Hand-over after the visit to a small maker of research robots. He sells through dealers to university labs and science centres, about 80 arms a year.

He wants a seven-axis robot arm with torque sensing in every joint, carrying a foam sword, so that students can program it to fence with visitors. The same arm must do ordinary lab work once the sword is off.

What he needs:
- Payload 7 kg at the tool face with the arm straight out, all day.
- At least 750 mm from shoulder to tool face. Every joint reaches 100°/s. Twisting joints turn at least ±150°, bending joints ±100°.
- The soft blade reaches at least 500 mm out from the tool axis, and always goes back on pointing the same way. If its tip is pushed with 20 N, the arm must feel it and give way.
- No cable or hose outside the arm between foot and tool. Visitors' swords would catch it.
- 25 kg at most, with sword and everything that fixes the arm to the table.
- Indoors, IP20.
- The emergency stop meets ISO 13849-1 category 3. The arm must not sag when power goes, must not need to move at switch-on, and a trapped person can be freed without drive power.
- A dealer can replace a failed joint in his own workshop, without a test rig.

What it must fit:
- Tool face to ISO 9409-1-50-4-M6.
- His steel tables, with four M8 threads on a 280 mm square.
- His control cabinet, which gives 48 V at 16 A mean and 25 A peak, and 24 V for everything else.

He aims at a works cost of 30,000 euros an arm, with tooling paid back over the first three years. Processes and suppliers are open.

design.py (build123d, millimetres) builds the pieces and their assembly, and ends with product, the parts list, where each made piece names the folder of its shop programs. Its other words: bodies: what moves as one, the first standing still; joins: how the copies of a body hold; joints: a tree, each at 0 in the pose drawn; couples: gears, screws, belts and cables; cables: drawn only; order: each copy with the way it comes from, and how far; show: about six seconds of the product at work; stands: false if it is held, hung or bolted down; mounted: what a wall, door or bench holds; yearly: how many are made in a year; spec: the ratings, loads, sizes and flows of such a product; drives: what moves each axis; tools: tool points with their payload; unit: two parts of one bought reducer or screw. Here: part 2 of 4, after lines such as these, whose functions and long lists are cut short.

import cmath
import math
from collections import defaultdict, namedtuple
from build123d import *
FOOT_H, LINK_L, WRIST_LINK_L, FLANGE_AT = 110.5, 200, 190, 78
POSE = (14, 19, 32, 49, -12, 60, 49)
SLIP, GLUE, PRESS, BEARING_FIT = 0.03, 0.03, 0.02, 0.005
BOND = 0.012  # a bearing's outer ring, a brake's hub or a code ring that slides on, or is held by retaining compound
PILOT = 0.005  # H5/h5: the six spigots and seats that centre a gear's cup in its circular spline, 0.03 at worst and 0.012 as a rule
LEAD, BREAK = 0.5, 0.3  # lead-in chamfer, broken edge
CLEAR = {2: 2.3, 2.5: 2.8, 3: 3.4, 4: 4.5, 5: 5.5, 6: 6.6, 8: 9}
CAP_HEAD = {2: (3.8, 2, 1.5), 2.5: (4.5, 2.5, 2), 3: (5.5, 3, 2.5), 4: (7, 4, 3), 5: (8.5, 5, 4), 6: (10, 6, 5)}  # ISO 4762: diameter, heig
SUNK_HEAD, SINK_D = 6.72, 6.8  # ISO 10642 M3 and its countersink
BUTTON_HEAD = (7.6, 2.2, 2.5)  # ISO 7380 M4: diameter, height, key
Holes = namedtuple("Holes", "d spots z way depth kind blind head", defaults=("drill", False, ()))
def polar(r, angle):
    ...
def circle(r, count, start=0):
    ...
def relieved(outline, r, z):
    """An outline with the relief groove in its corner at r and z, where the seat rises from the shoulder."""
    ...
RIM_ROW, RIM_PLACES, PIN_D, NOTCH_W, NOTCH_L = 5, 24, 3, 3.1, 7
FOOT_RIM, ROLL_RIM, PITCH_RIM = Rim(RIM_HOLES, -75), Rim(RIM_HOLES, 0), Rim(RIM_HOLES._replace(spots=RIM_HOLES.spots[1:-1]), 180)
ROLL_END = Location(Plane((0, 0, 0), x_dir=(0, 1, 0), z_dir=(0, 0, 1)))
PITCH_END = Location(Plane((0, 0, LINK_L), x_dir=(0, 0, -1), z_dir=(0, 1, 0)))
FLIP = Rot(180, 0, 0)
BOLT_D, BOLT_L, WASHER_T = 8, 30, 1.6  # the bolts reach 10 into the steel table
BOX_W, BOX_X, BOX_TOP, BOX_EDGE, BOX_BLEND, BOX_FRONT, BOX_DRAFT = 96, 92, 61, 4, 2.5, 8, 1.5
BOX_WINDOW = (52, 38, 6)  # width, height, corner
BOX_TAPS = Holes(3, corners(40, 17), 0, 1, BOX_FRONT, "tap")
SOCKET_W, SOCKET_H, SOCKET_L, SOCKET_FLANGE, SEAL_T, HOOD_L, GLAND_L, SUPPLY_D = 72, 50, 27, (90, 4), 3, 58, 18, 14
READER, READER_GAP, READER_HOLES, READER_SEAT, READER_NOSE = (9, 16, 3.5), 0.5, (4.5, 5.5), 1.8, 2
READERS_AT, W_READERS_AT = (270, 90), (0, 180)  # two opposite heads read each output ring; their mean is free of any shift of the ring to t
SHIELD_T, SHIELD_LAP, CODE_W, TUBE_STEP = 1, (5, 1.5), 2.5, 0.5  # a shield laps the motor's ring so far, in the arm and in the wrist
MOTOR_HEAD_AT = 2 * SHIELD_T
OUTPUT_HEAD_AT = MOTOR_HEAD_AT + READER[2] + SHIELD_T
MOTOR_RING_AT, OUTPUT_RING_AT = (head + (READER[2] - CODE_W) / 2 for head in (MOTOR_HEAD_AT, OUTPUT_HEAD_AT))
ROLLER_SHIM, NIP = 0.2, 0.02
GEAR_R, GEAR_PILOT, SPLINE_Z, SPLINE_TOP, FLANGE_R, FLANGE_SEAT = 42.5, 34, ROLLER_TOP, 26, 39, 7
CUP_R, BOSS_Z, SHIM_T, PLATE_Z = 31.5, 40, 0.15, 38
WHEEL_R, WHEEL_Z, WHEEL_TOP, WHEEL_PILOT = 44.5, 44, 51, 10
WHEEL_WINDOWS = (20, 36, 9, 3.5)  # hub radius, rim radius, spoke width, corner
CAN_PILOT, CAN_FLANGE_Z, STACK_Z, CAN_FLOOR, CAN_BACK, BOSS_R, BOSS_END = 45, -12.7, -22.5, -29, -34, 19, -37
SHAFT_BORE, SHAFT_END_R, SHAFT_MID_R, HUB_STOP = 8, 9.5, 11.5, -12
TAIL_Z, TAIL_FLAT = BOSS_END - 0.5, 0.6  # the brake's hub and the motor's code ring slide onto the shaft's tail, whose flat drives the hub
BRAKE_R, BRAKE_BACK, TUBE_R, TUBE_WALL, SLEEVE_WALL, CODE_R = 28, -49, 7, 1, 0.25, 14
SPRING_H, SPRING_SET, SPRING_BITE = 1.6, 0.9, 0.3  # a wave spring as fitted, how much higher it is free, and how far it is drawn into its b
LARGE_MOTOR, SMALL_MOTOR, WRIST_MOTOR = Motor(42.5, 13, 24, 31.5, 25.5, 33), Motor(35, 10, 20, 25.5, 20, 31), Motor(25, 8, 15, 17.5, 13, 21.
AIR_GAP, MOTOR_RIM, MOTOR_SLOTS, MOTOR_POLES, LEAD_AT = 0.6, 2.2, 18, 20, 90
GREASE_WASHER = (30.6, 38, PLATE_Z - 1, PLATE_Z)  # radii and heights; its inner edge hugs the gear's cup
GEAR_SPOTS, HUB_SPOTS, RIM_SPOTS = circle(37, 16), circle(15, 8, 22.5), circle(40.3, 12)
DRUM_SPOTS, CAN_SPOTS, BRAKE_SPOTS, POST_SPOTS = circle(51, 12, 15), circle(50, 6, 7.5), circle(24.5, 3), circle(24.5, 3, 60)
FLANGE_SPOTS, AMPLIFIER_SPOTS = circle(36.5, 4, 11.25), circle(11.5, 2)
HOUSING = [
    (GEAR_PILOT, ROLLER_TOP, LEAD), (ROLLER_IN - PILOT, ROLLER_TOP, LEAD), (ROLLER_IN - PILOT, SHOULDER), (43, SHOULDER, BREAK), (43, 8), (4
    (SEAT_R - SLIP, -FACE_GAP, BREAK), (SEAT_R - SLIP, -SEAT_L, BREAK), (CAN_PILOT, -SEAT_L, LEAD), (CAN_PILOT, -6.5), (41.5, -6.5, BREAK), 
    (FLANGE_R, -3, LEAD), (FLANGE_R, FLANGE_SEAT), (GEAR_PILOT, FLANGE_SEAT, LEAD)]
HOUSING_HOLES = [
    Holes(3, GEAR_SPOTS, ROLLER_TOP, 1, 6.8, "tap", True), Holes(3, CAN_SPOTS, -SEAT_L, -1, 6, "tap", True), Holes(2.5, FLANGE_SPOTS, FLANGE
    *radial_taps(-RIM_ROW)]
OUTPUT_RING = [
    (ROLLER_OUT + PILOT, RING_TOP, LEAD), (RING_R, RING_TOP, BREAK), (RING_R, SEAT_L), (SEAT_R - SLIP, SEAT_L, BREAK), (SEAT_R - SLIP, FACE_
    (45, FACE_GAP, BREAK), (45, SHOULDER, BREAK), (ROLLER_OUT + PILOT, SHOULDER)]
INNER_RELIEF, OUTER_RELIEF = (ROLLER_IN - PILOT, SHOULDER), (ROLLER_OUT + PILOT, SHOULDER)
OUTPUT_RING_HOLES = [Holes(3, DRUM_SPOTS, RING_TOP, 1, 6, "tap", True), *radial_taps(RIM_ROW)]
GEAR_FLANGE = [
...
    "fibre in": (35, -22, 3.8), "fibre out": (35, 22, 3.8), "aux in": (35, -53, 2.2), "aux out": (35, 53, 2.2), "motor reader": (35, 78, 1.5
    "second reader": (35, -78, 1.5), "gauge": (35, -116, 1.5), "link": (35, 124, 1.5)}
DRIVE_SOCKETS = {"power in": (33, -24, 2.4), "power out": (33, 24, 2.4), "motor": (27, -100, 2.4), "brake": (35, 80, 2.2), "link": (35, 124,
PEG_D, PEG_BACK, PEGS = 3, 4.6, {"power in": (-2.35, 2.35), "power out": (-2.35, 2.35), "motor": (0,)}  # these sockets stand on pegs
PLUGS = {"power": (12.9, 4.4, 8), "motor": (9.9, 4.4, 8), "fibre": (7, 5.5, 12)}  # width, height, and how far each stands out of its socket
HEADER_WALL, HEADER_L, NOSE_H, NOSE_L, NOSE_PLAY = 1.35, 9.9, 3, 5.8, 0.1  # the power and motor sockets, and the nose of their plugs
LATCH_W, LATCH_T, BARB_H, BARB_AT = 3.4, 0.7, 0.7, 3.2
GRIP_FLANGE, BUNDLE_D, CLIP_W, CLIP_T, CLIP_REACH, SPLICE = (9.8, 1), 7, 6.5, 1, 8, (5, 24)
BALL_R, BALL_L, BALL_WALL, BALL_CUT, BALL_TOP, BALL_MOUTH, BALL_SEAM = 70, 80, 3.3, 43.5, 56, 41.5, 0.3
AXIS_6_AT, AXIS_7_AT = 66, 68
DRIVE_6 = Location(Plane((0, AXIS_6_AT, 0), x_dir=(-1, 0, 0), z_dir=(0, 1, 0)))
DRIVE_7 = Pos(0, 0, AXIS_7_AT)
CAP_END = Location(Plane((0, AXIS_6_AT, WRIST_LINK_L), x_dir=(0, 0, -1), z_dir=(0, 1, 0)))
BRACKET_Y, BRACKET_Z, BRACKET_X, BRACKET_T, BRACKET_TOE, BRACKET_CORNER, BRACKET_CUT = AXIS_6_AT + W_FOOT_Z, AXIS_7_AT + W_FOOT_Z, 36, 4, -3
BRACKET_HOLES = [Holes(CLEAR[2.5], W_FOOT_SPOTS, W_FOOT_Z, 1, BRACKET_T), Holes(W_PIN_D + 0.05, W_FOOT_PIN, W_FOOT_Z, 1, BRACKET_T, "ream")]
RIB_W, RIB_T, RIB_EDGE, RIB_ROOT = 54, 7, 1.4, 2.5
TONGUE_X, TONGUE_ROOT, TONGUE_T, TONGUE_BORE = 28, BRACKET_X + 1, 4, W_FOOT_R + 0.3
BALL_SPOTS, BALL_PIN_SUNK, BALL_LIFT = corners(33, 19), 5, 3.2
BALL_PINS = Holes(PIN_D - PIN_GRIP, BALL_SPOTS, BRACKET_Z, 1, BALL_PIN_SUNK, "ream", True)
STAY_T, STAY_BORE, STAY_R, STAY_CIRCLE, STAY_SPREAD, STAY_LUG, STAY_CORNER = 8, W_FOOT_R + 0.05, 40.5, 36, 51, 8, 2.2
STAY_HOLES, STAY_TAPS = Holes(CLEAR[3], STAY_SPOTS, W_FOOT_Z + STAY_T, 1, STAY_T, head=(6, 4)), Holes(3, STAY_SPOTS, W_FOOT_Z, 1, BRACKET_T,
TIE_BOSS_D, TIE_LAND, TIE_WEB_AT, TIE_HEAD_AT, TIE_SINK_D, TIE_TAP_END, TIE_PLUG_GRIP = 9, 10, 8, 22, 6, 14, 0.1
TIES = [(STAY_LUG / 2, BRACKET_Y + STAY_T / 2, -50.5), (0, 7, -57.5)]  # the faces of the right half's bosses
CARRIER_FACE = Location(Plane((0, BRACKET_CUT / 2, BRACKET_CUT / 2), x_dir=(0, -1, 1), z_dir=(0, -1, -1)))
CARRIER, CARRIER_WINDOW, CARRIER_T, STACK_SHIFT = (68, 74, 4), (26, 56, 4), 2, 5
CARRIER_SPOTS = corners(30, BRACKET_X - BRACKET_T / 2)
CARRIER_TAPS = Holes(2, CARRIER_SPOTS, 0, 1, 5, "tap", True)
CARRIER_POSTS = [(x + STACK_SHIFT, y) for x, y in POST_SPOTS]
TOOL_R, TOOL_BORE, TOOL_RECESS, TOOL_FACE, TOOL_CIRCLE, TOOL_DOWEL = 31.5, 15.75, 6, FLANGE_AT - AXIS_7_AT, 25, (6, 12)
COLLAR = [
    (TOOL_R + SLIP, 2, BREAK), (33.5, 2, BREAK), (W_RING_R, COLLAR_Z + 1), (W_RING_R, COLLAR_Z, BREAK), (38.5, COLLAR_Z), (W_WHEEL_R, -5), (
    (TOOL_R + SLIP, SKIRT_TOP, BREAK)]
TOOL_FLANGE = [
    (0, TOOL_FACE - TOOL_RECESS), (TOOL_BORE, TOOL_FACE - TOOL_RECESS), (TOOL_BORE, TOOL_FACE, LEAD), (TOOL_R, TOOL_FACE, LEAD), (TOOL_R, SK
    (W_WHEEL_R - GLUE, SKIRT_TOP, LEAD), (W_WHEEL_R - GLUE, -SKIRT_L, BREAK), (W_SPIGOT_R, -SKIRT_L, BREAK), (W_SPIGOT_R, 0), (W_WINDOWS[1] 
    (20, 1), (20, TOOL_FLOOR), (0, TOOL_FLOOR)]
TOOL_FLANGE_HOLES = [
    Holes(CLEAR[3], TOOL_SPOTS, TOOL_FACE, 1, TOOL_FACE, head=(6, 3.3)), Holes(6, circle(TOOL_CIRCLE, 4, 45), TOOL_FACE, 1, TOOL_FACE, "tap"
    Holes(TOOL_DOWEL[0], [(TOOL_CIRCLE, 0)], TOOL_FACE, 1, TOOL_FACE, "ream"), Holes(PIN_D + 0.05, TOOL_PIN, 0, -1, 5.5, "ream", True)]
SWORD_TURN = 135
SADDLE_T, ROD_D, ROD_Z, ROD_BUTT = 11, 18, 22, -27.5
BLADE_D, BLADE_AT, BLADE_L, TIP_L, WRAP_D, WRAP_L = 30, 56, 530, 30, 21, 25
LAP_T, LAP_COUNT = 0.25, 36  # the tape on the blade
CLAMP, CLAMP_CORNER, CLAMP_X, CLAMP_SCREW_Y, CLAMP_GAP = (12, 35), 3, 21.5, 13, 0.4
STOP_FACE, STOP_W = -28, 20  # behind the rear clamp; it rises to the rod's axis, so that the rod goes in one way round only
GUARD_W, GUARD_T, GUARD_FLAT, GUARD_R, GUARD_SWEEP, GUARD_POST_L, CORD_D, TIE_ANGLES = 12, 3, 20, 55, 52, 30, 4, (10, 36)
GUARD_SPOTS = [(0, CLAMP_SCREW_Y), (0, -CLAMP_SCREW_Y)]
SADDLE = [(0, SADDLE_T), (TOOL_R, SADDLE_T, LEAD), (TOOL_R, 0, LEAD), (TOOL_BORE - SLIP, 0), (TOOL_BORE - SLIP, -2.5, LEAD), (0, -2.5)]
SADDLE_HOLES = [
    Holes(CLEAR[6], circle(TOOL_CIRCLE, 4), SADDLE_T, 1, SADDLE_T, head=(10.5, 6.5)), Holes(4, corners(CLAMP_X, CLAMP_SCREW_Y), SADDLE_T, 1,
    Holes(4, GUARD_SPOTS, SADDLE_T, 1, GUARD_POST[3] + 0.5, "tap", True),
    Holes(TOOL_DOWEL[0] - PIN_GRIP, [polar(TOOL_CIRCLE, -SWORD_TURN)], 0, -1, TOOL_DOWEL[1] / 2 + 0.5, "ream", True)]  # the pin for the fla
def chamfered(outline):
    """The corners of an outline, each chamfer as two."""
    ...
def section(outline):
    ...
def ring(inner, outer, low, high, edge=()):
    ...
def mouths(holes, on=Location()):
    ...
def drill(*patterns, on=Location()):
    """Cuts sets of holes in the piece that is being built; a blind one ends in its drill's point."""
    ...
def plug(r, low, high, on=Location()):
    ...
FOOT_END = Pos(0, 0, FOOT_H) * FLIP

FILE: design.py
def make_drive_housing():
    with BuildPart() as housing:
        revolve(section(relieved(HOUSING, *INNER_RELIEF)), Axis.Z)
        drill(*HOUSING_HOLES)
    return housing.part


def make_output_ring():
    with BuildPart() as output:
        revolve(section(relieved(OUTPUT_RING, *OUTER_RELIEF)), Axis.Z)
        drill(*OUTPUT_RING_HOLES)
    return output.part


def make_gear_flange():
    with BuildPart() as flange:
        revolve(section(GEAR_FLANGE), Axis.Z)
        drill(*GEAR_FLANGE_HOLES)
    return flange.part


def make_output_drum():
    with BuildPart() as drum:
        revolve(section(DRUM), Axis.Z)
        drill(*DRUM_HOLES)
    return drum.part


def spoke_windows(hub, rim, spoke, corner, z):
    with BuildSketch(Plane.XY.offset(z)) as windows:
        Circle(rim)
        Circle(hub, mode=Mode.SUBTRACT)
        for turn in (45, 135):
            Rectangle(3 * rim, spoke, rotation=turn, mode=Mode.SUBTRACT)
        fillet(windows.vertices().filter_by(lambda corner: abs(corner.Y) > 1), corner)
    return windows.sketch


def make_sensor_wheel():
    with BuildPart() as wheel:
        revolve(section(WHEEL), Axis.Z)
        extrude(spoke_windows(*WHEEL_WINDOWS, WHEEL_Z), amount=WHEEL_TOP - WHEEL_Z, mode=Mode.SUBTRACT)
        drill(*WHEEL_HOLES)
    return wheel.part


def make_disc(outer, bore, spots, hole, low, high):
    with BuildPart() as disc:
        with BuildSketch(Plane.XY.offset(low)):
            Circle(outer)
            Circle(bore, mode=Mode.SUBTRACT)
            with Locations(*spots):
                Circle(hole / 2, mode=Mode.SUBTRACT)
        extrude(amount=high - low)
    return disc.part


def make_clamp_plate():
    return make_disc(*CLAMP_PLATE, HUB_SPOTS, CLEAR[4], PLATE_Z, BOSS_Z)


def make_washer(inner, outer, low, high):
    with BuildPart() as washer:
        with BuildSketch(Plane.XY.offset(low)):
            Circle(outer)
            Circle(inner, mode=Mode.SUBTRACT)
        extrude(amount=high - low)
    return washer.part


def make_grease_washer():
    return make_washer(*GREASE_WASHER)


def make_wrist_grease_washer():
    return make_washer(*W_GREASE_WASHER)


def make_wrist_bearing_seal():
    return make_washer(*W_BEARING_SEAL)


def beyond_flat(r, x, z):
    with BuildSketch(Plane.XY.offset(z)) as waste:
        with Locations((x, 0)):
            Rectangle(r, 2 * r, align=(Align.MIN, Align.CENTER))
    return waste.sketch


def make_motor_shaft():
    with BuildPart() as shaft:
        revolve(section(SHAFT), Axis.Z)
        extrude(beyond_flat(SHAFT_END_R, SHAFT_END_R - TAIL_FLAT - SLIP, TAIL_Z), amount=TAIL_END - TAIL_Z, mode=Mode.SUBTRACT)
    return shaft.part


def make_rotor_hub(motor):
    with BuildPart() as hub:
        revolve(section(hub_outline(motor)), Axis.Z)
    return hub.part


def make_large_rotor_hub():
    return make_rotor_hub(LARGE_MOTOR)


def make_small_rotor_hub():
    return make_rotor_hub(SMALL_MOTOR)


def make_motor_can(motor):
    with BuildPart() as can:
        revolve(section(can_outline(motor)), Axis.Z)
        drill(*can_holes(motor))
    return can.part


def make_large_motor_can():
    return make_motor_can(LARGE_MOTOR)


def make_small_motor_can():
    return make_motor_can(SMALL_MOTOR)


def tube_tail(r, back):
    """The seat of the output's code ring."""
    shoulder, seat = back - OUTPUT_RING_AT, r - TUBE_STEP - BOND
    return [(r, shoulder, 0.1), (seat, shoulder), (seat, shoulder - CODE_W, 0.1), (r - TUBE_WALL, shoulder - CODE_W, 0.1)]


CABLE_TUBE = [(TUBE_R - TUBE_WALL, WHEEL_TOP, BREAK), (TUBE_R, WHEEL_TOP, BREAK), *tube_tail(TUBE_R, BRAKE_BACK)]
# The wrist tube's turned end is pressed into the sensor cup, and is the pilot of the gear's cup
W_CABLE_TUBE = [(W_TUBE_R - TUBE_WALL, 0, BREAK), (W_TUBE_END_R, 0, BREAK), (W_TUBE_END_R, W_BOSS_Z), (W_TUBE_R, W_BOSS_Z), *tube_tail(W_TUBE_R, W_BRAKE_BACK)]


def make_cable_tube():
    with BuildPart() as tube:
        revolve(section(CABLE_TUBE), Axis.Z)
    return tube.part


def make_wrist_cable_tube():
    with BuildPart() as tube:
        revolve(section(W_CABLE_TUBE), Axis.Z)
    return tube.part


def make_wrist_housing():
    with BuildPart() as housing:
        revolve(section(relieved(W_HOUSING, *W_INNER_RELIEF)), Axis.Z)
        drill(*W_HOUSING_HOLES)
    return housing.part


def make_wrist_gear_flange():
    with BuildPart() as flange:
        revolve(section(W_GEAR_FLANGE), Axis.Z)
        drill(*W_GEAR_FLANGE_HOLES)
    return flange.part


def make_wrist_output_ring():
    with BuildPart() as output:
        revolve(section(relieved(W_OUTPUT_RING, *W_OUTER_RELIEF)), Axis.Z)
        drill(W_RING_TAPS)
    return output.part


def make_wrist_mounting_ring():
    with BuildPart() as output:
        revolve(section(relieved(W_MOUNTING_RING, *W_OUTER_RELIEF)), Axis.Z)
        drill(*W_MOUNTING_RING_HOLES)
    return output.part


def make_sensor_cup():
    with BuildPart() as cup:
        revolve(section(SENSOR_CUP), Axis.Z)
        extrude(spoke_windows(*W_WINDOWS, W_HUB_Z), amount=-W_HUB_Z, mode=Mode.SUBTRACT)
        drill(*SENSOR_CUP_HOLES)
    return cup.part


def make_wrist_clamp_plate():
    return make_disc(*W_CLAMP_PLATE, W_HUB_SPOTS, CLEAR[2.5], W_PLATE_Z, W_BOSS_Z)


def make_wrist_shaft():
    with BuildPart() as shaft:
        revolve(section(W_SHAFT), Axis.Z)
        extrude(beyond_flat(W_SHAFT_END_R, W_SHAFT_END_R - W_TAIL_FLAT - SLIP, W_TAIL_Z), amount=W_TAIL_END - W_TAIL_Z, mode=Mode.SUBTRACT)
    return shaft.part


def make_wrist_bracket():
    inside = BRACKET_X - BRACKET_T
    with BuildPart() as bracket:
        with BuildSketch(Plane.YZ):
            Polygon((BRACKET_Y, BRACKET_Z), (BRACKET_TOE, BRACKET_Z), (BRACKET_TOE, BRACKET_CUT - BRACKET_TOE), (BRACKET_CUT - BRACKET_TOE, BRACKET_TOE),
                    (BRACKET_Y, BRACKET_TOE), align=None)
        extrude(amount=BRACKET_X, both=True)
        with BuildSketch(DRIVE_6 * Pos(0, BRACKET_Z - BRACKET_T, W_FOOT_Z - BRACKET_T)):
            RectangleRounded(2 * inside, 4 * inside, BRACKET_CORNER, align=(Align.CENTER, Align.MAX))
        extrude(amount=-4 * inside, mode=Mode.SUBTRACT)
        for drive in (DRIVE_6, DRIVE_7):
            add(plug(W_PILOT, W_FOOT_Z - BRACKET_T, W_FOOT_Z, drive), mode=Mode.SUBTRACT)
            add(drive * Solid.make_cone(W_PILOT, W_PILOT + BREAK, BREAK, Plane.XY.offset(W_FOOT_Z - BREAK)), mode=Mode.SUBTRACT)
            drill(*BRACKET_HOLES, on=drive)
        drill(BALL_PINS)
        drill(STAY_TAPS, on=DRIVE_6)
        drill(CARRIER_TAPS, on=CARRIER_FACE)
    return bracket.part


def stay_outline():
    """An arc that hugs the housing of axis 6, and the lug that the ball's halves are drawn against."""
    with BuildSketch() as outline:
        SlotArc(CenterArc((0, 0), (STAY_BORE + STAY_R) / 2, 270 - STAY_SPREAD, 2 * STAY_SPREAD, mode=Mode.PRIVATE), STAY_R - STAY_BORE)
        with Locations((0, -STAY_CIRCLE)):
            RectangleRounded(STAY_LUG, -TIES[0][2] + STAY_T / 2 - STAY_CIRCLE, 1, align=(Align.CENTER, Align.MAX))
        fillet(outline.vertices().filter_by(lambda corner: abs(corner.X) < STAY_LUG and abs(corner.Y + STAY_R) < 1), STAY_CORNER)
    return outline.sketch


STAY_EYE = (Holes(CLEAR[3], [(0, 0)], STAY_LUG / 2, 1, STAY_LUG), Pos(0, TIES[0][2], W_FOOT_Z + STAY_T / 2) * Rot(0, 90, 0))


def make_ball_stay():
    """On the frame of drive 6."""
    with BuildPart() as stay:
        extrude(Pos(0, 0, W_FOOT_Z) * stay_outline(), amount=STAY_T)
        drill(STAY_HOLES)
        drill(STAY_EYE[0], on=STAY_EYE[1])
    return stay.part


def make_board_carrier():
    with BuildPart() as carrier:
        with BuildSketch():
            RectangleRounded(*CARRIER)
            RectangleRounded(*CARRIER_WINDOW, mode=Mode.SUBTRACT)
            with Locations(*CARRIER_SPOTS):
                Circle(CLEAR[2] / 2, mode=Mode.SUBTRACT)
            with Locations(*CARRIER_POSTS):
                Circle(CLEAR[2.5] / 2, mode=Mode.SUBTRACT)
        extrude(amount=CARRIER_T)
    return carrier.part


def egg(wall=0):
    with BuildPart() as body:
        Sphere(BALL_R - wall, rotation=(0, 0, 180))
        scale(by=(1, (BALL_L - wall) / (BALL_R - wall), 1))
    return body.part


def ball_room(rib_from=TONGUE_ROOT, stock=0):
    """The room inside the ball, under its flat top and round the right half's rib and bosses."""
    with BuildPart() as room:
        add(egg(BALL_WALL))
        split(bisect_by=Plane.XY.offset(BALL_TOP - BALL_WALL), keep=Keep.BOTTOM)
        with BuildSketch(Plane.YZ.offset(rib_from)):
            with Locations((0, BRACKET_Z + TONGUE_T / 2)):
                RectangleRounded(RIB_W, RIB_T, RIB_EDGE)
        extrude(amount=BALL_R, mode=Mode.SUBTRACT)
        fillet(room.edges(Select.NEW), RIB_ROOT)
        for x, y, z in TIES:
            with BuildSketch(Plane.YZ.offset(x - stock)):
                with Locations((y, z)):
                    Circle(TIE_BOSS_D / 2)
            with BuildSketch(Plane.YZ.offset(TIE_WEB_AT if x else -stock)):  # a web down to the shell
                with Locations((y, z)):
                    Rectangle(TIE_BOSS_D - 1, 2 * TIE_BOSS_D, align=(Align.CENTER, Align.MAX))
            extrude(amount=BALL_R, mode=Mode.SUBTRACT)
    return room.part


def tie_holes(side):
    """Each boss's hole and the frame that it is drilled on: tapped in the right half, and through the left."""
    return [(Holes(3, [(0, 0)], 0, 1, TIE_TAP_END - x, "tap", True) if side > 0 else Holes(CLEAR[3], [(0, 0)], 0, 1, TIE_HEAD_AT - x),
             Location(Plane((side * x, y, z), z_dir=(-side, 0, 0)))) for x, y, z in TIES]


def tongue_holes(side):
    return Holes(PIN_D + 0.05, [(x, y) for x, y in BALL_SPOTS if x * side > 0], BRACKET_Z + TONGUE_T, 1, TONGUE_T, "ream")


def ball_half():
    """The right half before it is drilled. The halves touch only at the boss in the bottom of the seam."""
    _, y, z = TIES[1]
    with BuildPart() as half:
        add(egg())
        add(ball_room(), mode=Mode.SUBTRACT)
        with BuildSketch(Plane.XY.offset(BRACKET_Z)):
            with Locations((TONGUE_X, 0)):
                Rectangle(TONGUE_ROOT - TONGUE_X, RIB_W, align=(Align.MIN, Align.CENTER))
            Circle(TONGUE_BORE, mode=Mode.SUBTRACT)
        extrude(amount=TONGUE_T)
        add(plug(BALL_MOUTH, BALL_TOP - 2 * BALL_WALL, BALL_R), mode=Mode.SUBTRACT)
        split(bisect_by=Plane.XY.offset(BALL_TOP), keep=Keep.BOTTOM)
        split(bisect_by=Plane.XZ.offset(-BALL_CUT))
        with BuildSketch(Plane.YZ.offset(BALL_SEAM / 2)):
            Rectangle(3 * BALL_L, 3 * BALL_R)
            with Locations((y, z)):
                Rectangle(TIE_LAND, 3 * TIE_BOSS_D, mode=Mode.SUBTRACT)
        extrude(amount=-2 * BALL_R, mode=Mode.SUBTRACT)
        split(bisect_by=Plane.YZ)
    return half.part


def make_right_ball_half():
    with BuildPart() as half:
        add(ball_half())
        drill(tongue_holes(1))
        for holes, on in tie_holes(1):
            drill(holes, on=on)
    return half.part


def make_left_ball_half():
    with BuildPart() as half:
        add(ball_half())
        mirror(about=Plane.YZ, mode=Mode.REPLACE)
        drill(tongue_holes(-1))
        for holes, on in tie_holes(-1):
            drill(holes, on=on)
        with BuildSketch(Plane.YZ.offset(-TIE_HEAD_AT)):
            with Locations(*(tie[1:] for tie in TIES)):
                Circle(TIE_SINK_D / 2)
        extrude(amount=-BALL_R, mode=Mode.SUBTRACT)
    return half.part

def make_screw_plug(tie):
    """Lies on a screw's head in the left half, and is trimmed flush with the ball."""
    with BuildPart() as filler:
        with BuildSketch(Plane.YZ.offset(-TIE_HEAD_AT - CAP_HEAD[3][1])):
            with Locations(tie[1:]):
                Circle(TIE_SINK_D / 2 + TIE_PLUG_GRIP)
        extrude(amount=-BALL_R)
        add(egg(), mode=Mode.INTERSECT)
    return filler.part


def make_collar():
    with BuildPart() as collar:
        revolve(section(COLLAR), Axis.Z)
    return collar.part


def make_tool_flange():
    with BuildPart() as flange:
        revolve(section(TOOL_FLANGE), Axis.Z)
        drill(*TOOL_FLANGE_HOLES)
    return flange.part


def reader_spots(code_r, angles=(0,)):
    return [tuple((Rot(0, 0, angle) * Pos(code_r + READER_GAP + READER_HOLES[0], side * READER_HOLES[1])).position)[:2] for angle in angles for side in (1, -1)]


def make_shield(shaft_r, code_r, lap, angles):
    """A disc round the brake's hub, with a tab under each read head."""
    with BuildPart() as shield:
        with BuildSketch():
            Circle(code_r + lap)
            RectangleRounded(2 * (code_r + READER_GAP + READER[0]), READER[1] + 1, 1.5, rotation=angles[0])
            Circle(shaft_r + 1.5, mode=Mode.SUBTRACT)
            with Locations(*reader_spots(code_r, angles)):
                Circle(CLEAR[2] / 2, mode=Mode.SUBTRACT)
        extrude(amount=SHIELD_T)
    return shield.part


def make_arm_shield():
    return make_shield(SHAFT_END_R, CODE_R, SHIELD_LAP[0], READERS_AT)


def make_arm_shield_spacer():
    return make_arm_shield()


def make_wrist_shield():
    return make_shield(W_SHAFT_END_R, W_CODE_R, SHIELD_LAP[1], W_READERS_AT)


def make_wrist_shield_spacer():
    return make_wrist_shield()


def cover_feet():
    """The two feet of the cover that is being built, with the screws sunk in them."""
    top = COVER_Z + COVER_T
    with BuildSketch(Plane.XY.offset(AMPLIFIER_TOP)) as feet:
        with Locations(*AMPLIFIER_SPOTS):
            Circle(COVER_FOOT[0] / 2)
    extrude(feet.sketch, amount=top - AMPLIFIER_TOP)
    drill(Holes(CLEAR[2], AMPLIFIER_SPOTS, top, 1, top - AMPLIFIER_TOP, head=(COVER_FOOT[1], top - COVER_SEAT)))


def make_sensor_cover():
    with BuildPart() as cover:
        with BuildSketch(Plane.XZ) as wall:
            with Locations((BELL_THROAT + BELL_R, COVER_Z)):
                Circle(BELL_R)
                Circle(BELL_R - COVER_T, mode=Mode.SUBTRACT)
            with Locations((0, COVER_Z)):
                Rectangle(BELL_R, BELL_TOP - COVER_Z, align=Align.MIN, mode=Mode.INTERSECT)
            with Locations((BELL_THROAT + COVER_T / 2, COVER_Z)):
                Rectangle(COVER_R - BELL_THROAT - COVER_T / 2, COVER_T, align=Align.MIN)
            fillet(wall.vertices().group_by(Axis.Y)[-1] + wall.vertices().group_by(Axis.X)[-1], COVER_T / 3)
        revolve(axis=Axis.Z)
        cover_feet()
    return cover.part


def make_wrist_sensor_cover():
    with BuildPart() as cover:
        with BuildSketch(Plane.XZ) as wall:
            with Locations((W_COVER_BORE, COVER_Z)):
                Rectangle(W_COVER_R - W_COVER_BORE, COVER_T, align=Align.MIN)
            fillet(wall.vertices().group_by(Axis.Y)[-1], 0.8 * COVER_T)
        revolve(axis=Axis.Z)
        cover_feet()
    return cover.part


def make_control_board():
    return make_disc(BOARD_R, BOARD_BORE, POST_SPOTS, BOARD_HOLE, 0, BOARD_T)


def make_drive_board():
    with BuildPart() as board:
        add(make_disc(BOARD_R, BOARD_BORE, POST_SPOTS, BOARD_HOLE, 0, BOARD_T))
        for name, pegs in PEGS.items():
            r, angle, _ = DRIVE_SOCKETS[name]
            drill(Holes(PEG_D, [(r - PEG_BACK, y) for y in pegs], BOARD_T, 1, BOARD_T), on=Rot(0, 0, angle))
    return board.part


def make_gauge_board():
    return make_disc(AMPLIFIER_R, AMPLIFIER_BORE, AMPLIFIER_SPOTS, AMPLIFIER_HOLE, 0, AMPLIFIER_T)


def make_insulator():
    return make_disc(INSULATOR_R, AMPLIFIER_BORE, AMPLIFIER_SPOTS, AMPLIFIER_HOLE, 0, INSULATOR_T)


def make_saddle():
    with BuildPart() as saddle:
        revolve(section(SADDLE), Axis.Z)
        with BuildSketch(Plane.XY.offset(SADDLE_T - LEAD)):  # the stop, hollowed for the head of the screw under the rear clamp
            Circle(TOOL_R)
            with Locations((STOP_FACE, 0)):
                Rectangle(TOOL_R, STOP_W, align=(Align.MAX, Align.CENTER), mode=Mode.INTERSECT)
            with Locations((-TOOL_CIRCLE, 0)):
                Circle(SADDLE_HOLES[0].head[0] / 2, mode=Mode.SUBTRACT)
        extrude(amount=ROD_Z - SADDLE_T + LEAD)
        drill(*SADDLE_HOLES)
    return saddle.part


def make_clamp_half():
    height = ROD_Z - SADDLE_T
    with BuildPart() as clamp:
        with BuildSketch():
            RectangleRounded(*CLAMP, CLAMP_CORNER)
            with Locations((0, CLAMP_SCREW_Y), (0, -CLAMP_SCREW_Y)):
                Circle(CLEAR[4] / 2, mode=Mode.SUBTRACT)
        extrude(amount=height - CLAMP_GAP)
        with Locations((0, 0, height)):
            Cylinder(ROD_D / 2, CLAMP[0], rotation=(0, 90, 0), mode=Mode.SUBTRACT)
    return clamp.part


def guard_point(angle, r=GUARD_R):
    """y and z of a point on the guard's right wing."""
    z, y = polar(r, angle)
    return GUARD_FLAT + y, z - GUARD_R


def make_guard():
    with BuildPart() as guard:
        with BuildSketch(Plane.YZ):
            with BuildLine():
                for r in (GUARD_R, GUARD_R + GUARD_T):
                    Line((0, r - GUARD_R), guard_point(0, r))
                    RadiusArc(guard_point(0, r), guard_point(GUARD_SWEEP, r), r)
                Line(guard_point(GUARD_SWEEP), guard_point(GUARD_SWEEP, GUARD_R + GUARD_T))
                Line((0, 0), (0, GUARD_T))
            make_face()
        extrude(amount=GUARD_W / 2, both=True)
        mirror(about=Plane.XZ)
        drill(Holes(CLEAR[4], GUARD_SPOTS, GUARD_T, 1, GUARD_T))
    return guard.part


def make_length(outer, inner, length):
    with BuildPart() as length_of_stock:
        with BuildSketch():
            Circle(outer / 2)
            if inner:
                Circle(inner / 2, mode=Mode.SUBTRACT)
        extrude(amount=length)
    return length_of_stock.part


ROD_L = BLADE_AT + BLADE_L - TIP_L - ROD_BUTT


def make_sword_rod():
    return make_length(ROD_D, 0, ROD_L)


def make_blade():
    return make_length(BLADE_D, ROD_D, BLADE_L)


def make_blade_tip():
    return make_length(ROD_D, 0, TIP_L)


# Bought parts

def make_turned(outline, *patterns):
    with BuildPart() as part:
        revolve(section(outline), Axis.Z)
        drill(*patterns)
    return part.part


def make_blade_tape():
    # Wound over the foam and folded over its tip; the helix is drawn as rings
    r, pitch = BLADE_D / 2, BLADE_L / LAP_COUNT
    laps = [(r + layers * LAP_T, (k + end) * pitch) for k in range(LAP_COUNT) for layers, end in ((2, 0), (1, 1))]
    return make_turned([(r, 0), *laps[:-1], (r + LAP_T, BLADE_L + LAP_T), (0, BLADE_L + LAP_T), (0, BLADE_L), (r, BLADE_L)])


def make_cap_screw(d, length):
    head, height, key = CAP_HEAD[d]
    with BuildPart() as screw:
        revolve(section([(0, height), (head / 2, height, d / 10), (head / 2, 0), (d / 2, 0), (d / 2, -length, 0.12 * d), (0, -length)]), Axis.Z)
        with BuildSketch(Plane.XY.offset(height)):
            RegularPolygon(key / 2, 6, major_radius=False)
        extrude(amount=-0.55 * height, mode=Mode.SUBTRACT)
    return screw.part


def make_countersunk_screw(length):
    with BuildPart() as screw:
        revolve(section([(0, 0), (SUNK_HEAD / 2, 0), (1.5, 1.5 - SUNK_HEAD / 2), (1.5, -length, 0.3), (0, -length)]), Axis.Z)
        with BuildSketch():
            RegularPolygon(1, 6, major_radius=False)
        extrude(amount=-1.3, mode=Mode.SUBTRACT)
    return screw.part


def make_button_screw(d, length):
    head, height, key = BUTTON_HEAD
    with BuildPart() as screw:
        with BuildSketch(Plane.XZ):
            with BuildLine():
                RadiusArc((0.2 * head, height), (head / 2, 0.15 * height), head / 2)
                Polyline(*chamfered([(head / 2, 0.15 * height), (head / 2, 0), (d / 2, 0), (d / 2, -length, 0.12 * d), (0, -length), (0, height), (0.2 * head, height)]))
            make_face()
        revolve(axis=Axis.Z)
        with BuildSketch(Plane.XY.offset(height)):
            RegularPolygon(key / 2, 6, major_radius=False)
        extrude(amount=-0.6 * height, mode=Mode.SUBTRACT)
    return screw.part


def make_pan_screw(length):
    with BuildPart() as screw:
        revolve(section([(0, 1.6), (2, 1.6), (2, 0), (1, 0), (1, -length, 0.2), (0, -length)]), Axis.Z)
        fillet(screw.edges().group_by(Axis.Z)[-1], 0.8)
        with BuildSketch(Plane.XY.offset(1.6)):
            Rectangle(2, 0.5)
            Rectangle(0.5, 2)
        extrude(amount=-1, mode=Mode.SUBTRACT)
    return screw.part


def make_table_bolt():
    with BuildPart() as bolt:
        revolve(section([(0, 5.3), (6.4, 5.3), (7.6, 4.6), (7.6, 0), (BOLT_D / 2, 0), (BOLT_D / 2, -BOLT_L, 0.8), (0, -BOLT_L)]), Axis.Z)
        with BuildSketch():
            Circle(BOLT_D)
            RegularPolygon(6.5, 6, major_radius=False, mode=Mode.SUBTRACT)
        extrude(amount=5.3, mode=Mode.SUBTRACT)
    return bolt.part


def make_dowel(d, length):
    return make_turned([(0, length), (d / 2, length, d / 10), (d / 2, 0, d / 10), (0, 0)])


def make_standoff(d, flats, length, stud_l, depth):
    with BuildPart() as standoff:
        with BuildSketch():
            RegularPolygon(flats / 2, 6, major_radius=False)
        extrude(amount=length)
        if stud_l:
            revolve(section([(0, 0), (d / 2, 0), (d / 2, -stud_l, 0.3), (0, -stud_l)]), Axis.Z)
        drill(Holes(d, [(0, 0)], length, 1, depth))
    return standoff.part


def make_wave_spring(outer, inner, sheet, height):
    """Drawn compressed, with its crests in the outer ring of the rear bearing, which it presses on."""
    wave = (height + SPRING_BITE - sheet) / 2
    rims = [Edge.make_spline([(*polar(d / 2, turn), wave + wave * math.cos(math.radians(3 * turn))) for turn in range(0, 360, 10)], periodic=True) for d in (inner, outer)]
    with BuildPart() as spring:
        extrude(Face.make_surface_from_curves(*rims), amount=sheet, dir=(0, 0, 1))
    return spring.part


def make_ball_race(bearing, outer):
    # The row of balls is drawn as a ridge on the inner ring
    bore, outside, width = bearing
    edge, track = (outside / 2, bore / 2 + 0.16 * (outside - bore) + 0.1) if outer else (bore / 2, bore / 2 + 0.16 * (outside - bore))
    middle, ball = width / 2, (outside - bore) / 8
    return make_turned([(track, 0), (edge, 0, 0.2), (edge, width, 0.2), (track, width), (track, middle + ball), (track + ball, middle), (track, middle - ball)])


def make_roller_race(bearing, outer):
    # The row of crossed rollers is drawn as a ridge on the inner ring
    bore, outside, width = bearing
    pitch, roller, middle = (bore + outside) / 4, width / 4, width / 2
    edge, track = (outside / 2, pitch + 0.15) if outer else (bore / 2, pitch - 0.15)
    return make_turned([(track, 0), (edge, 0, BREAK), (edge, width, BREAK), (track, width), (track, middle + roller), (track + roller, middle), (track, middle - roller)])


def make_stator(motor):
    with BuildPart() as stack:
        revolve(section(ring(motor.gap_r, motor.r, 0, motor.stack, (BREAK,))), Axis.Z)
        with PolarLocations(motor.gap_r, MOTOR_SLOTS):
            Box(2.4, 1.2, 2 * motor.stack, mode=Mode.SUBTRACT)
    return stack.part


def make_windings(motor):
    tall, inner, outer = (motor.length - motor.stack) / 2, motor.gap_r + 1.3, motor.r - MOTOR_RIM
    with BuildPart() as windings:
        for face, end in ((0, -tall), (motor.stack, motor.stack + tall)):
            revolve(section([(inner, face), (outer, face), (outer, end, 0.3 * tall), (inner, end, 0.3 * tall)]), Axis.Z)
            with Locations((0, 0, end)):
                with PolarLocations((inner + outer) / 2, MOTOR_SLOTS):
                    Box(outer - inner + 2, 1, 1.5 * tall, mode=Mode.SUBTRACT)
    return windings.part


def make_rotor(motor, overhang):
    outer = motor.gap_r - AIR_GAP
    with BuildPart() as rotor:
        revolve(section(ring(motor.bore_r, outer, -overhang, motor.stack + overhang, (BREAK,))), Axis.Z)
        with PolarLocations(outer, MOTOR_POLES):
            Box(1.1 * (outer - motor.bore_r), 0.5, 4 * motor.stack, mode=Mode.SUBTRACT)
    return rotor.part


def make_circular_spline():
    bore, spigot = CUP_R + 0.3, SPLINE_Z - 2
    outline = [(bore, SPLINE_TOP), (GEAR_R, SPLINE_TOP, LEAD), (GEAR_R, SPLINE_Z, BREAK), (GEAR_PILOT - PILOT, SPLINE_Z), (GEAR_PILOT - PILOT, spigot, BREAK), (bore, spigot)]
    return make_turned(outline, Holes(CLEAR[3], GEAR_SPOTS, SPLINE_TOP, 1, SPLINE_TOP - SPLINE_Z))


def make_wrist_circular_spline():
    return make_turned(ring(W_CUP_R + 0.3, W_GEAR_R, W_SPLINE_Z, W_SPLINE_TOP, (0.2,)), W_SPLINE_TAPS, W_SPLINE_PIN)


def make_flexspline(cup, low, teeth_top, boss, boss_z, face, bore, spots, screw):
    wall, back = cup / 60, face - 0.7
    outline = [(bore, face, BREAK), (boss, face), (boss, back), (cup - wall, back, 2), (cup - wall, teeth_top + wall), (cup, teeth_top), (cup, low), (cup - 2 * wall, low),
               (cup - 2 * wall, back - wall, 1.7), (boss, back - wall), (boss, boss_z), (bore, boss_z)]
    return make_turned(outline, Holes(CLEAR[screw], spots, face, 1, face - boss_z))


def make_wave_generator(cup, bore, low, high):
    # An elliptical plug in a thin ball bearing; the ellipse, a few tenths, is drawn round
    outer, width = cup * 29 / 30 - 0.15, high - low
    with BuildPart() as generator:
        revolve(section(ring(bore, outer, low, high, (BREAK,))), Axis.Z)
        for face in (low, high):
            revolve(section(ring(0.8 * outer, 0.93 * outer, face - width / 5, face + width / 5)), Axis.Z, mode=Mode.SUBTRACT)
        drill(Holes(0.26 * outer, circle(0.56 * outer, 6), high, 1, width))
    return generator.part


def make_brake(outer, front, back, boss, boss_end, bore, disc, disc_z, *patterns):
    """Coil, springs, armature and cover plate as one body, round the slot that the disc runs in."""
    return make_turned([(boss, front, BREAK), (outer, front, BREAK), (outer, back, BREAK), (bore + 2.5, back), (bore + 2.5, disc_z - 0.8), (disc + 0.3, disc_z - 0.8), (disc + 0.3, disc_z + 0.8),
                        (bore + 2.5, disc_z + 0.8), (bore + 2.5, boss_end - 0.2), (boss, boss_end - 0.2)], *patterns)


def make_brake_disc(front, back, bore, flat, disc, disc_z):
    """Its hub has a flat in the bore, and a sleeve that reaches through the shield to stop the motor's code ring."""
    end = back - MOTOR_RING_AT
    with BuildPart() as part:
        revolve(section([(0, front), (bore + 2, front), (bore + 2, disc_z + 0.6), (disc, disc_z + 0.6), (disc, disc_z - 0.6), (bore + 2, disc_z - 0.6), (bore + 2, back + 0.5),
                         (bore + 1, back + 0.5), (bore + 1, end), (0, end)]), Axis.Z)
        with BuildSketch(Plane.XY.offset(front)):
            Circle(bore)
            add(beyond_flat(bore, bore - flat, 0), mode=Mode.SUBTRACT)
        extrude(amount=end - front, mode=Mode.SUBTRACT)
        chamfer(part.faces().sort_by(Axis.Z)[-1].inner_wires()[0].edges(), 0.2)
    return part.part


BRAKE_SEAT, W_BRAKE_SEAT = 3.2, 2.2
BRAKE_TAPS = [Holes(2.5, POST_SPOTS, BRAKE_BACK, -1, 7.5), Holes(2, reader_spots(CODE_R, READERS_AT), BRAKE_BACK, -1, 4.5)]
W_BRAKE_TAPS = [Holes(2, reader_spots(W_CODE_R, W_READERS_AT), W_BRAKE_BACK, -1, 4.5)]
BRAKE_HOLES = [Holes(CLEAR[3], BRAKE_SPOTS, BRAKE_BACK, -1, CAN_BACK - BRAKE_BACK, head=(6, BRAKE_SEAT)), *BRAKE_TAPS]
W_BRAKE_HOLES = [Holes(CLEAR[2], W_BRAKE_SPOTS, W_BRAKE_BACK, -1, W_BACK - W_BRAKE_BACK, head=(4.2, W_BRAKE_SEAT)), *W_BRAKE_TAPS]


def make_reader(nose=0):
    with BuildPart() as reader:
        with BuildSketch():
            with Locations((-nose, 0)):
                RectangleRounded(READER[0] + nose, READER[1], 1.5, align=(Align.MIN, Align.CENTER))
        extrude(amount=READER[2])
        drill(Holes(CLEAR[2], reader_spots(-READER_GAP), 0, -1, READER[2], head=(4.1, READER_SEAT)))
    return reader.part


def make_lip_seal(bore, size, free, fitted):
    """A V-ring, stretched onto the cable tube. Its lip is drawn free; it runs on the wave generator's face, at z = 0."""
    shares = ((-0.07, 0), (0.85, 0), (1, 0.38), (0.3, 0.5), (1, 0.88), (0.9, 1), (-0.07, 0.6))
    return make_turned([(bore + r * size, fitted - z * free) for r, z in shares])


def make_shaft_seal(bore, outside, width):
    """Its lip points to the gear, and is drawn free."""
    lip, case = bore / 2 - 0.15, outside / 2 + 0.1
    return make_turned([(lip + 1, 0), (case, 0, 0.2), (case, width, BREAK), (case - 1, width), (case - 1, 1), (lip + 1.3, 1), (lip + 1.1, width - 0.8), (lip + 0.5, width - 0.8), (lip, width - 1.4)])


def make_roller_shim(inner, outer):
    return make_washer(inner, outer, NIP - ROLLER_SHIM, NIP)


def make_tube_liner(tube):
    """Keeps the harness off the metal of a cable tube; its flared end lies on the tube's rear end."""
    (bore, front, _), *_, (outside, rear, _), _ = tube
    return make_turned([(bore - SLEEVE_WALL, front + 0.5), (bore - GLUE, front + 0.5), (bore - GLUE, rear), (outside, rear), (outside, rear - 0.5), (bore - SLEEVE_WALL, rear - 0.5)])


def make_cable_grip(thin, gauge):
    """A grommet in the bore of a drive board. It grips the bundle, and has a loose hole for the gauge pairs."""
    (flange, lip), face = GRIP_FLANGE, BOARD_T / 2
    with BuildPart() as grip:
        revolve(section([(0, face + lip), (flange, face + lip, LEAD), (flange, face), (BOARD_BORE + 0.15, face), (BOARD_BORE + 0.15, -face), (flange, -face),
                         (flange, -face - lip, LEAD), (0, -face - lip)]), Axis.Z)
        with BuildSketch():
            for name in HARNESS:
                with Locations(*(lane_spot(name, thin, core) for core in CORES.get(name, [(0, 0)]))):
                    Circle(diameter(name, thin) / 2 - 0.03)
            if gauge:
                with Locations(lane_spot("gauge", thin, (0, 0.5))):
                    Circle(1.2)
        extrude(amount=BOARD_T + lip, both=True, mode=Mode.SUBTRACT)
    return grip.part


def make_cable_clip():
    """About its screw, with the bundle along y."""
    with BuildPart() as clip:
        with BuildSketch(Plane.XZ):
            with Locations((CLIP_REACH, BUNDLE_D / 2 + CLIP_T)):
                Circle(BUNDLE_D / 2 + CLIP_T)
            with Locations((-CLIP_W / 2, 0)):
                Rectangle(CLIP_REACH + CLIP_W / 2, 2 * CLIP_T, align=Align.MIN)
            with Locations((CLIP_REACH, BUNDLE_D / 2 + CLIP_T)):
                Circle(BUNDLE_D / 2, mode=Mode.SUBTRACT)
        extrude(amount=CLIP_W / 2, both=True)
        drill(Holes(CLEAR[2.5], [(0, 0)], 2 * CLIP_T, 1, 2 * CLIP_T))
    return clip.part


def plug_nose(width, grown=0):
    """One corner is cut off, as a key."""
    with BuildSketch() as nose:
        Rectangle(width - 1 + 2 * grown, NOSE_H + 2 * grown)
        chamfer(nose.vertices().sort_by(Axis((0, 0, 0), (1, 1, 0)))[0], 1)
    return nose.sketch


def make_header(name):
    """A socket of the drive board, about its mouth, with z out of it; its solder pins are left out."""
    (width, height, _), seat = PLUGS[name.split()[0]], DRIVE_SOCKETS[name][2]
    with BuildPart() as header:
        with Locations((0, -seat, 0)):
            Box(width + 2 * HEADER_WALL, seat + height / 2, HEADER_L, align=(Align.CENTER, Align.MIN, Align.MAX))
        extrude(plug_nose(width, NOSE_PLAY), amount=-NOSE_L - NOSE_PLAY, mode=Mode.SUBTRACT)
        with BuildSketch(Plane.YZ):
            Polygon((height / 2, -BARB_AT), (height / 2 + BARB_H, -BARB_AT), (height / 2, 2 * BARB_H - BARB_AT), align=None)
        extrude(amount=LATCH_W / 3, both=True)
        with BuildSketch(Plane.XZ.offset(seat)):
            with Locations(*((x, -PEG_BACK) for x in PEGS[name])):
                Circle(PEG_D / 2 - NOSE_PLAY / 2)
        extrude(amount=BOARD_T + 1)
    return header.part


def make_board_plug(width, height, length, nose=True):
    """About its socket's mouth, with z out of it. What a fibre's plug has inside its transceiver is left out."""
    top, catch = height / 2, -BARB_AT - NOSE_PLAY
    under, back = top + BARB_H + NOSE_PLAY, length - 2
    with BuildPart() as housing:
        with BuildSketch():
            RectangleRounded(width, height, 0.6)
        extrude(amount=length)
        hook = [(under + LATCH_T, catch - 2 * LATCH_T), (under, catch - 2 * LATCH_T), (top + NOSE_PLAY, catch - LATCH_T / 2), (top + NOSE_PLAY, catch), (under, catch)]
        with BuildSketch(Plane.YZ):
            Polygon((top, back), (under + LATCH_T, back), *(hook if nose else [(under + LATCH_T, 0), (under, 0)]), (under, back - 2), (top, back - 2), align=None)
        extrude(amount=LATCH_W / 2, both=True)
        if nose:
            extrude(plug_nose(width), amount=-NOSE_L)
    return housing.part


def make_splice():
    r, length = SPLICE[0] / 2, SPLICE[1]
    return make_turned([(0, length), (r, length, LEAD), (r, length - 7), (r - 0.6, length - 7), (r - 0.6, 7), (r, 7), (r, 0, LEAD), (0, 0)])


def make_gauge():
    with BuildPart() as gauge:
        Box(*GAUGE, align=(Align.CENTER, Align.CENTER, Align.MIN))
    return gauge.part


def make_socket():
    """Bulkhead housing with its contact insert, on the face of the foot's box."""
    with BuildPart() as socket:
        with BuildSketch():
            RectangleRounded(SOCKET_FLANGE[0], SOCKET_H, 4)
        extrude(amount=SOCKET_FLANGE[1])
        with BuildSketch():
            RectangleRounded(SOCKET_W, SOCKET_H, 6)
        extrude(amount=SOCKET_L)
        with BuildSketch():
            RectangleRounded(BOX_WINDOW[0] - 6, BOX_WINDOW[1] - 6, 3)
        extrude(amount=-BOX_FRONT)
        with BuildSketch(Plane.XY.offset(SOCKET_L)):
            RectangleRounded(SOCKET_W - 8, SOCKET_H - 8, 3)
        extrude(amount=-12, mode=Mode.SUBTRACT)
        with BuildSketch(Plane.XY.offset(SOCKET_L - 9)):  # the groove that the plug's latches catch in
            Rectangle(SOCKET_W - 6.5, 16)
        extrude(amount=4, mode=Mode.SUBTRACT)
        drill(Holes(CLEAR[3], BOX_TAPS.spots, SOCKET_FLANGE[1], 1, SOCKET_FLANGE[1]))
    return socket.part


def make_socket_seal():
    with BuildPart() as seal:
        with BuildSketch(Plane.XY.offset(SOCKET_L)):
            RectangleRounded(SOCKET_W - 1, SOCKET_H - 1, 5.5)
            RectangleRounded(SOCKET_W - 8, SOCKET_H - 8, 3, mode=Mode.SUBTRACT)
        extrude(amount=SEAL_T + 0.4)  # drawn free; the hood squeezes it
    return seal.part


def make_plug():
    """Hood with its bead, side panels, two release buttons and cable gland, on the same frame as the socket."""
    front, shoulder, back = SOCKET_L + SEAL_T, SOCKET_L + 22, SOCKET_L + HOOD_L
    with BuildPart() as hood:
        with BuildSketch(Plane.XY.offset(front)):
            RectangleRounded(SOCKET_W, SOCKET_H, 6)
        extrude(amount=shoulder - front)
        with BuildSketch(Plane.XY.offset(shoulder - 2)):
            RectangleRounded(SOCKET_W + 2, SOCKET_H + 2, 7)
        bead = extrude(amount=2, both=True)
        fillet(hood.edges().filter_by(lambda edge: edge in bead.edges() and edge.bounding_box().size.Z < 1), 0.8)
        for z, width, height in ((shoulder, SOCKET_W - 3, SOCKET_H - 3), (back, 40, 32)):
            with BuildSketch(Plane.XY.offset(z)):
                RectangleRounded(width, height, 8)
        loft()
        for flank in hood.faces().filter_by(GeomType.PLANE).filter_by(lambda face: 0.5 < abs(face.normal_at().X) < 0.99):
            extrude(offset(flank, -2, mode=Mode.PRIVATE), amount=-0.8, mode=Mode.SUBTRACT)
        with BuildSketch(Plane.XY.offset(front)):
            RectangleRounded(SOCKET_W - 8.2, SOCKET_H - 8.2, 3)
        extrude(amount=SOCKET_L - 12 - front)
        with BuildSketch(Plane.XY.offset(SOCKET_L - 8)):
            Rectangle(SOCKET_W - 7, 14)
        extrude(amount=2.95)
        for side in (1, -1):
            with BuildSketch(Plane.YZ.offset(side * SOCKET_W / 2)):
                with Locations((0, front)):
                    RectangleRounded(14, 16, 4)
            extrude(amount=2 * side)
        with BuildSketch(Plane.XY.offset(back)):
            RegularPolygon(13.5, 6, major_radius=False)
        extrude(amount=GLAND_L - 6)
        revolve(section([(0, back), (12, back), (12, back + GLAND_L, 3), (0, back + GLAND_L)]), Axis.Z)
        drill(Holes(SUPPLY_D + 0.2, [(0, 0)], back + GLAND_L, 1, GLAND_L))
    return hood.part


def make_cable_tie():
    """Drawn round the guard and the cord beside it."""
    with BuildPart() as tie:
        with BuildSketch(Plane.XZ):
            for grown, mode in ((0.8, Mode.ADD), (0, Mode.SUBTRACT)):
                with Locations((GUARD_W / 4, GUARD_T / 2)):
                    Rectangle(GUARD_W / 2 + 2 * grown, GUARD_T + 2 * grown + 0.04, mode=mode)
                with Locations((-CORD_D / 2 - GUARD_W / 4, GUARD_T / 2)):
                    SlotOverall(GUARD_W / 2 + CORD_D + 2 * grown + 1, CORD_D + 2 * grown + 0.2, mode=mode)
        extrude(amount=1.25, both=True)
        with Locations((GUARD_W / 3, 0, GUARD_T + 0.4)):
            Box(4, 4.5, 3.5, align=(Align.CENTER, Align.CENTER, Align.MIN))
            Box(0.8, 2.5, 12, align=(Align.CENTER, Align.CENTER, Align.MIN))
    return tie.part


BASE = Pos(0, 0, BOLT_L - WASHER_T) * Rot(0, 0, 90)
AXES = []
for length, angle in zip((FOOT_H, LINK_L, LINK_L, LINK_L, LINK_L, WRIST_LINK_L, AXIS_7_AT), POSE):
    AXES.append((AXES[-1] if AXES else BASE) * Pos(0, 0, length) * (Rot(0, angle, 0) if len(AXES) % 2 else Rot(0, 0, angle)))
LINKS = [BASE, AXES[0], AXES[1] * Pos(0, 0, LINK_L) * FLIP, AXES[2] * Rot(0, 0, 180), AXES[3] * Pos(0, 0, LINK_L) * Rot(0, 180, 0), AXES[4]]
BALL, TOOL = AXES[5], AXES[6]
SWORD = TOOL * Pos(0, 0, TOOL_FACE) * Rot(0, 0, SWORD_TURN)
BODIES = ["base", "link 1", "link 2", "link 3", "link 4", "link 5", "ball", "flange"]
ENDS, RIMS = [ROLL_END, PITCH_END, ROLL_END, PITCH_END, ROLL_END], [FOOT_RIM, PITCH_RIM, ROLL_RIM, PITCH_RIM, ROLL_RIM]
# Each drive: the body and frame of its motor, then those of its output
DRIVES = [(BODIES[k], LINKS[k] * (ENDS[k] if k else FOOT_END) * FLIP, BODIES[k + 1], LINKS[k + 1] * ENDS[k]) for k in range(5)]
DRIVES += [("ball", BALL * DRIVE_6, "link 5", LINKS[5] * CAP_END), ("ball", BALL * DRIVE_7, "flange", TOOL)]
BOARD_STEP = POST_L + BOARD_T
STACKS = [fixed * Pos(0, 0, BRAKE_BACK - LONG_POST_L) * FLIP for _, fixed, _, _ in DRIVES[:5]]
STACKS += [BALL * CARRIER_FACE * Pos(STACK_SHIFT, 0, CARRIER_T + POST_L + 2 * k * BOARD_STEP) for k in range(2)]
# On the boards of axes 1 to 5: the clip that holds the arriving bundle, on a post of its own, and the splice in the return fibre
CLIP_AT = Pos(*POST_SPOTS[2], BOARD_STEP + BOARD_T + POST_L) * Rot(0, 0, 90)
SPLICE_AT = Pos(SPLICE[1] + 12, 0, 2 * BOARD_STEP) * Rot(0, -90, 0)

# Every screw goes in with thread locker. "glue" is retaining compound on ball bearings, stators, rotors, brake hubs, tubes, code rings and the collar, gauge cement
# on the gauges, and contact adhesive on rubber and foam; a cable tube cures in a jig that centres its far end
places, bodies, joins, order, gearing = defaultdict(list), defaultdict(list, base=[]), [], [], []


def point(frame, *at):
    return [round(v, 3) for v in (frame * Pos(*at)).position]


def heading(frame, *way):
    return [round(v, 5) for v in (frame * Pos(*way)).position - frame.position]


def fit(piece, body, *spots):
    """Notes copies of a piece on a body, and gives their names."""
    copies = [f"{piece}-{len(places[piece]) + k + 1}" for k in range(len(spots))]
    places[piece] += spots
    bodies[body] += copies
    return copies


def join(how, copies, *to):
    joins.extend([copy, other[0], how] for copy in copies for other in to)
    return copies


def step(copies, frame, side, travel):
    return {"put": copies, "from": heading(frame, 0, 0, side), "travel": travel}


def group(name, steps):
    order.append({"group": name, "steps": steps})
    return ["@" + name]


def screws(piece, body, frame, spots, z, side=1, travel=25):
    """A set of screws whose heads bear at z, as a step."""
    return step(fit(piece, body, *mouths(Holes(0, spots, z, side, 0), frame)), frame, side, travel)


def rim_screws(body, end, rim):
    return [step(fit("Rim screw", body, spot), spot, 1, 10) for spot in mouths(rim.holes, end)]


def gauge_spots(windows, z):
    """On both flanks of each spoke, next to the hub."""
    hub, rim, spoke, corner = windows
    return [Rot(0, 0, 45 + 90 * k) * Pos(hub + corner + 1.5, side * spoke / 2, z) * Rot(-90 * side, 0, 0) for k in range(4) for side in (1, -1)]


def instrument(wheel, body, frame, windows, top, thickness, cover):
    """Gauges, their amplifier and its cover on a sensor wheel. On axis 7 the tool flange is the cover."""
    gauges = join("glue", fit("Strain gauge", body, *(frame * spot for spot in gauge_spots(windows, top - thickness / 2))), wheel)
    steps = [step(gauges, frame, 1, 10), step(fit("Insulator", body, frame * Pos(0, 0, top)), frame, 1, 10),
             step(fit("Gauge board", body, frame * Pos(0, 0, top + INSULATOR_T)), frame, 1, 10)]
    if cover:
        return [*steps, step(fit(cover, body, frame * Pos(0, 0, top)), frame, 1, 10), screws("Screw M2x5", body, frame, AMPLIFIER_SPOTS, top + COVER_SEAT)]
    return [*steps, screws("Pan screw M2x4", body, frame, AMPLIFIER_SPOTS, top + AMPLIFIER_TOP)]


def encoders(size, n, shaft, tube, code_r, back, angles):
    """One ring on the motor shaft, one on the cable tube, their shields and readers on the back of the brake, and the tube's liner."""
    stator, fixed, output, moving = DRIVES[n - 1]
    near, far = back - MOTOR_HEAD_AT - READER[2], back - OUTPUT_HEAD_AT - READER[2]
    first, second = (fixed * Rot(0, 0, angle) * Pos(code_r + READER_GAP, 0, near) for angle in angles)
    sheet = lambda piece, depth: step(fit(f"{size} {piece}", stator, fixed * Pos(0, 0, back - depth)), fixed, -1, 15)
    return [sheet("shield spacer", SHIELD_T), sheet("shield", MOTOR_HEAD_AT),
            step(join("glue", fit(f"{size} motor code ring", f"rotor {n}", fixed * Pos(0, 0, back - MOTOR_RING_AT - CODE_W)), shaft), fixed, -1, 15),
            step(fit("Motor reader", stator, first) + fit("Reader spacer", stator, second), fixed, -1, 15), sheet("shield", OUTPUT_HEAD_AT),
            step(join("glue", fit(f"{size} output code ring", output, moving * Pos(0, 0, back - OUTPUT_RING_AT - CODE_W)), tube), fixed, -1, 15),
            step(fit("Output reader", stator, *(spot * Pos(0, 0, far - near) for spot in (first, second))), fixed, -1, 15),
            screws("Screw M2x12", stator, fixed, reader_spots(code_r, angles), far + READER_SEAT, -1),
            step(join("glue", fit(f"{size} tube liner", output, moving), tube), fixed, -1, 115)]


def radial(frame, r, angle, z, inward=False):
    return frame * Rot(0, 0, angle + 180 * inward) * Pos(-r if inward else r, 0, z) * Rot(90, 90, 0)


def socket_mouth(n, name, sockets=None):
    sockets = sockets or (DRIVE_SOCKETS if name in DRIVE_SOCKETS else CONTROL_SOCKETS)
    r, angle, height = sockets[name]
    return radial(STACKS[n - 1], r, angle, BOARD_T + height + BOARD_STEP * (sockets is DRIVE_SOCKETS))


def plugs(n, headers):
    """The large plugs at the boards of axis n."""
    steps = []
    for name in ["motor", "power in", "fibre in", "fibre out", *["power out"] * (n < 7)]:
        mouth = socket_mouth(n, name)
        housing = fit(f"{name.split()[0].capitalize()} plug", DRIVES[n - 1][0], mouth)
        steps.append(step(join("snap", housing, headers[name]) if name in headers else housing, mouth, 1, 12))
    return steps


def grip(n):
    """Middle of the grommet in the drive board of axis n, with z toward the tool."""
    return STACKS[n - 1] * Pos(0, 0, BOARD_STEP + BOARD_T / 2) * (FLIP * Rot(0, 0, 45) if n < 6 else Rot(0, 0, 90))


def posts(piece, body, stack, z=0):
    return screws(piece, body, stack, POST_SPOTS, z - POST_L)


def boards(n, fixings, grommet=None):
    """The control board on three posts that are there, the drive board with its sockets and grommet on three more, its fixings, and the plugs."""
    body, stack = DRIVES[n - 1][0], STACKS[n - 1]
    board = fit("Drive board", body, stack * Pos(0, 0, BOARD_STEP))
    headers = {name: join("solder", fit(f"{name.split()[0].capitalize()} socket", body, socket_mouth(n, name)), board) for name in PEGS}
    steps = [{"put": board}, step(sum(headers.values(), []), stack, 1, 10)]
    if grommet:
        steps.append(step(join("press", fit(grommet, body, grip(n)), board), stack, 1, 10))
    return [step(fit("Control board", body, stack), stack, 1, 15), posts("Board post", body, stack, BOARD_STEP),
            step(group(f"drive board {n}", steps), stack, 1, 15), *fixings, *plugs(n, headers)]


def bearing(kind, inner_body, outer_body, spot):
    return fit(f"{kind} inner ring", inner_body, spot), fit(f"{kind} outer ring", outer_body, spot)


def roller_bearing(kind, n, z):
    """Its two shims, then its rings."""
    stator, fixed, output, _ = DRIVES[n - 1]
    spot = fixed * Pos(0, 0, z)
    return [step(fit(f"{kind} inner shim", stator, spot) + fit(f"{kind} outer shim", output, spot), fixed, 1, 15), step(sum(bearing(kind, stator, output, spot), []), fixed, 1, 15)]
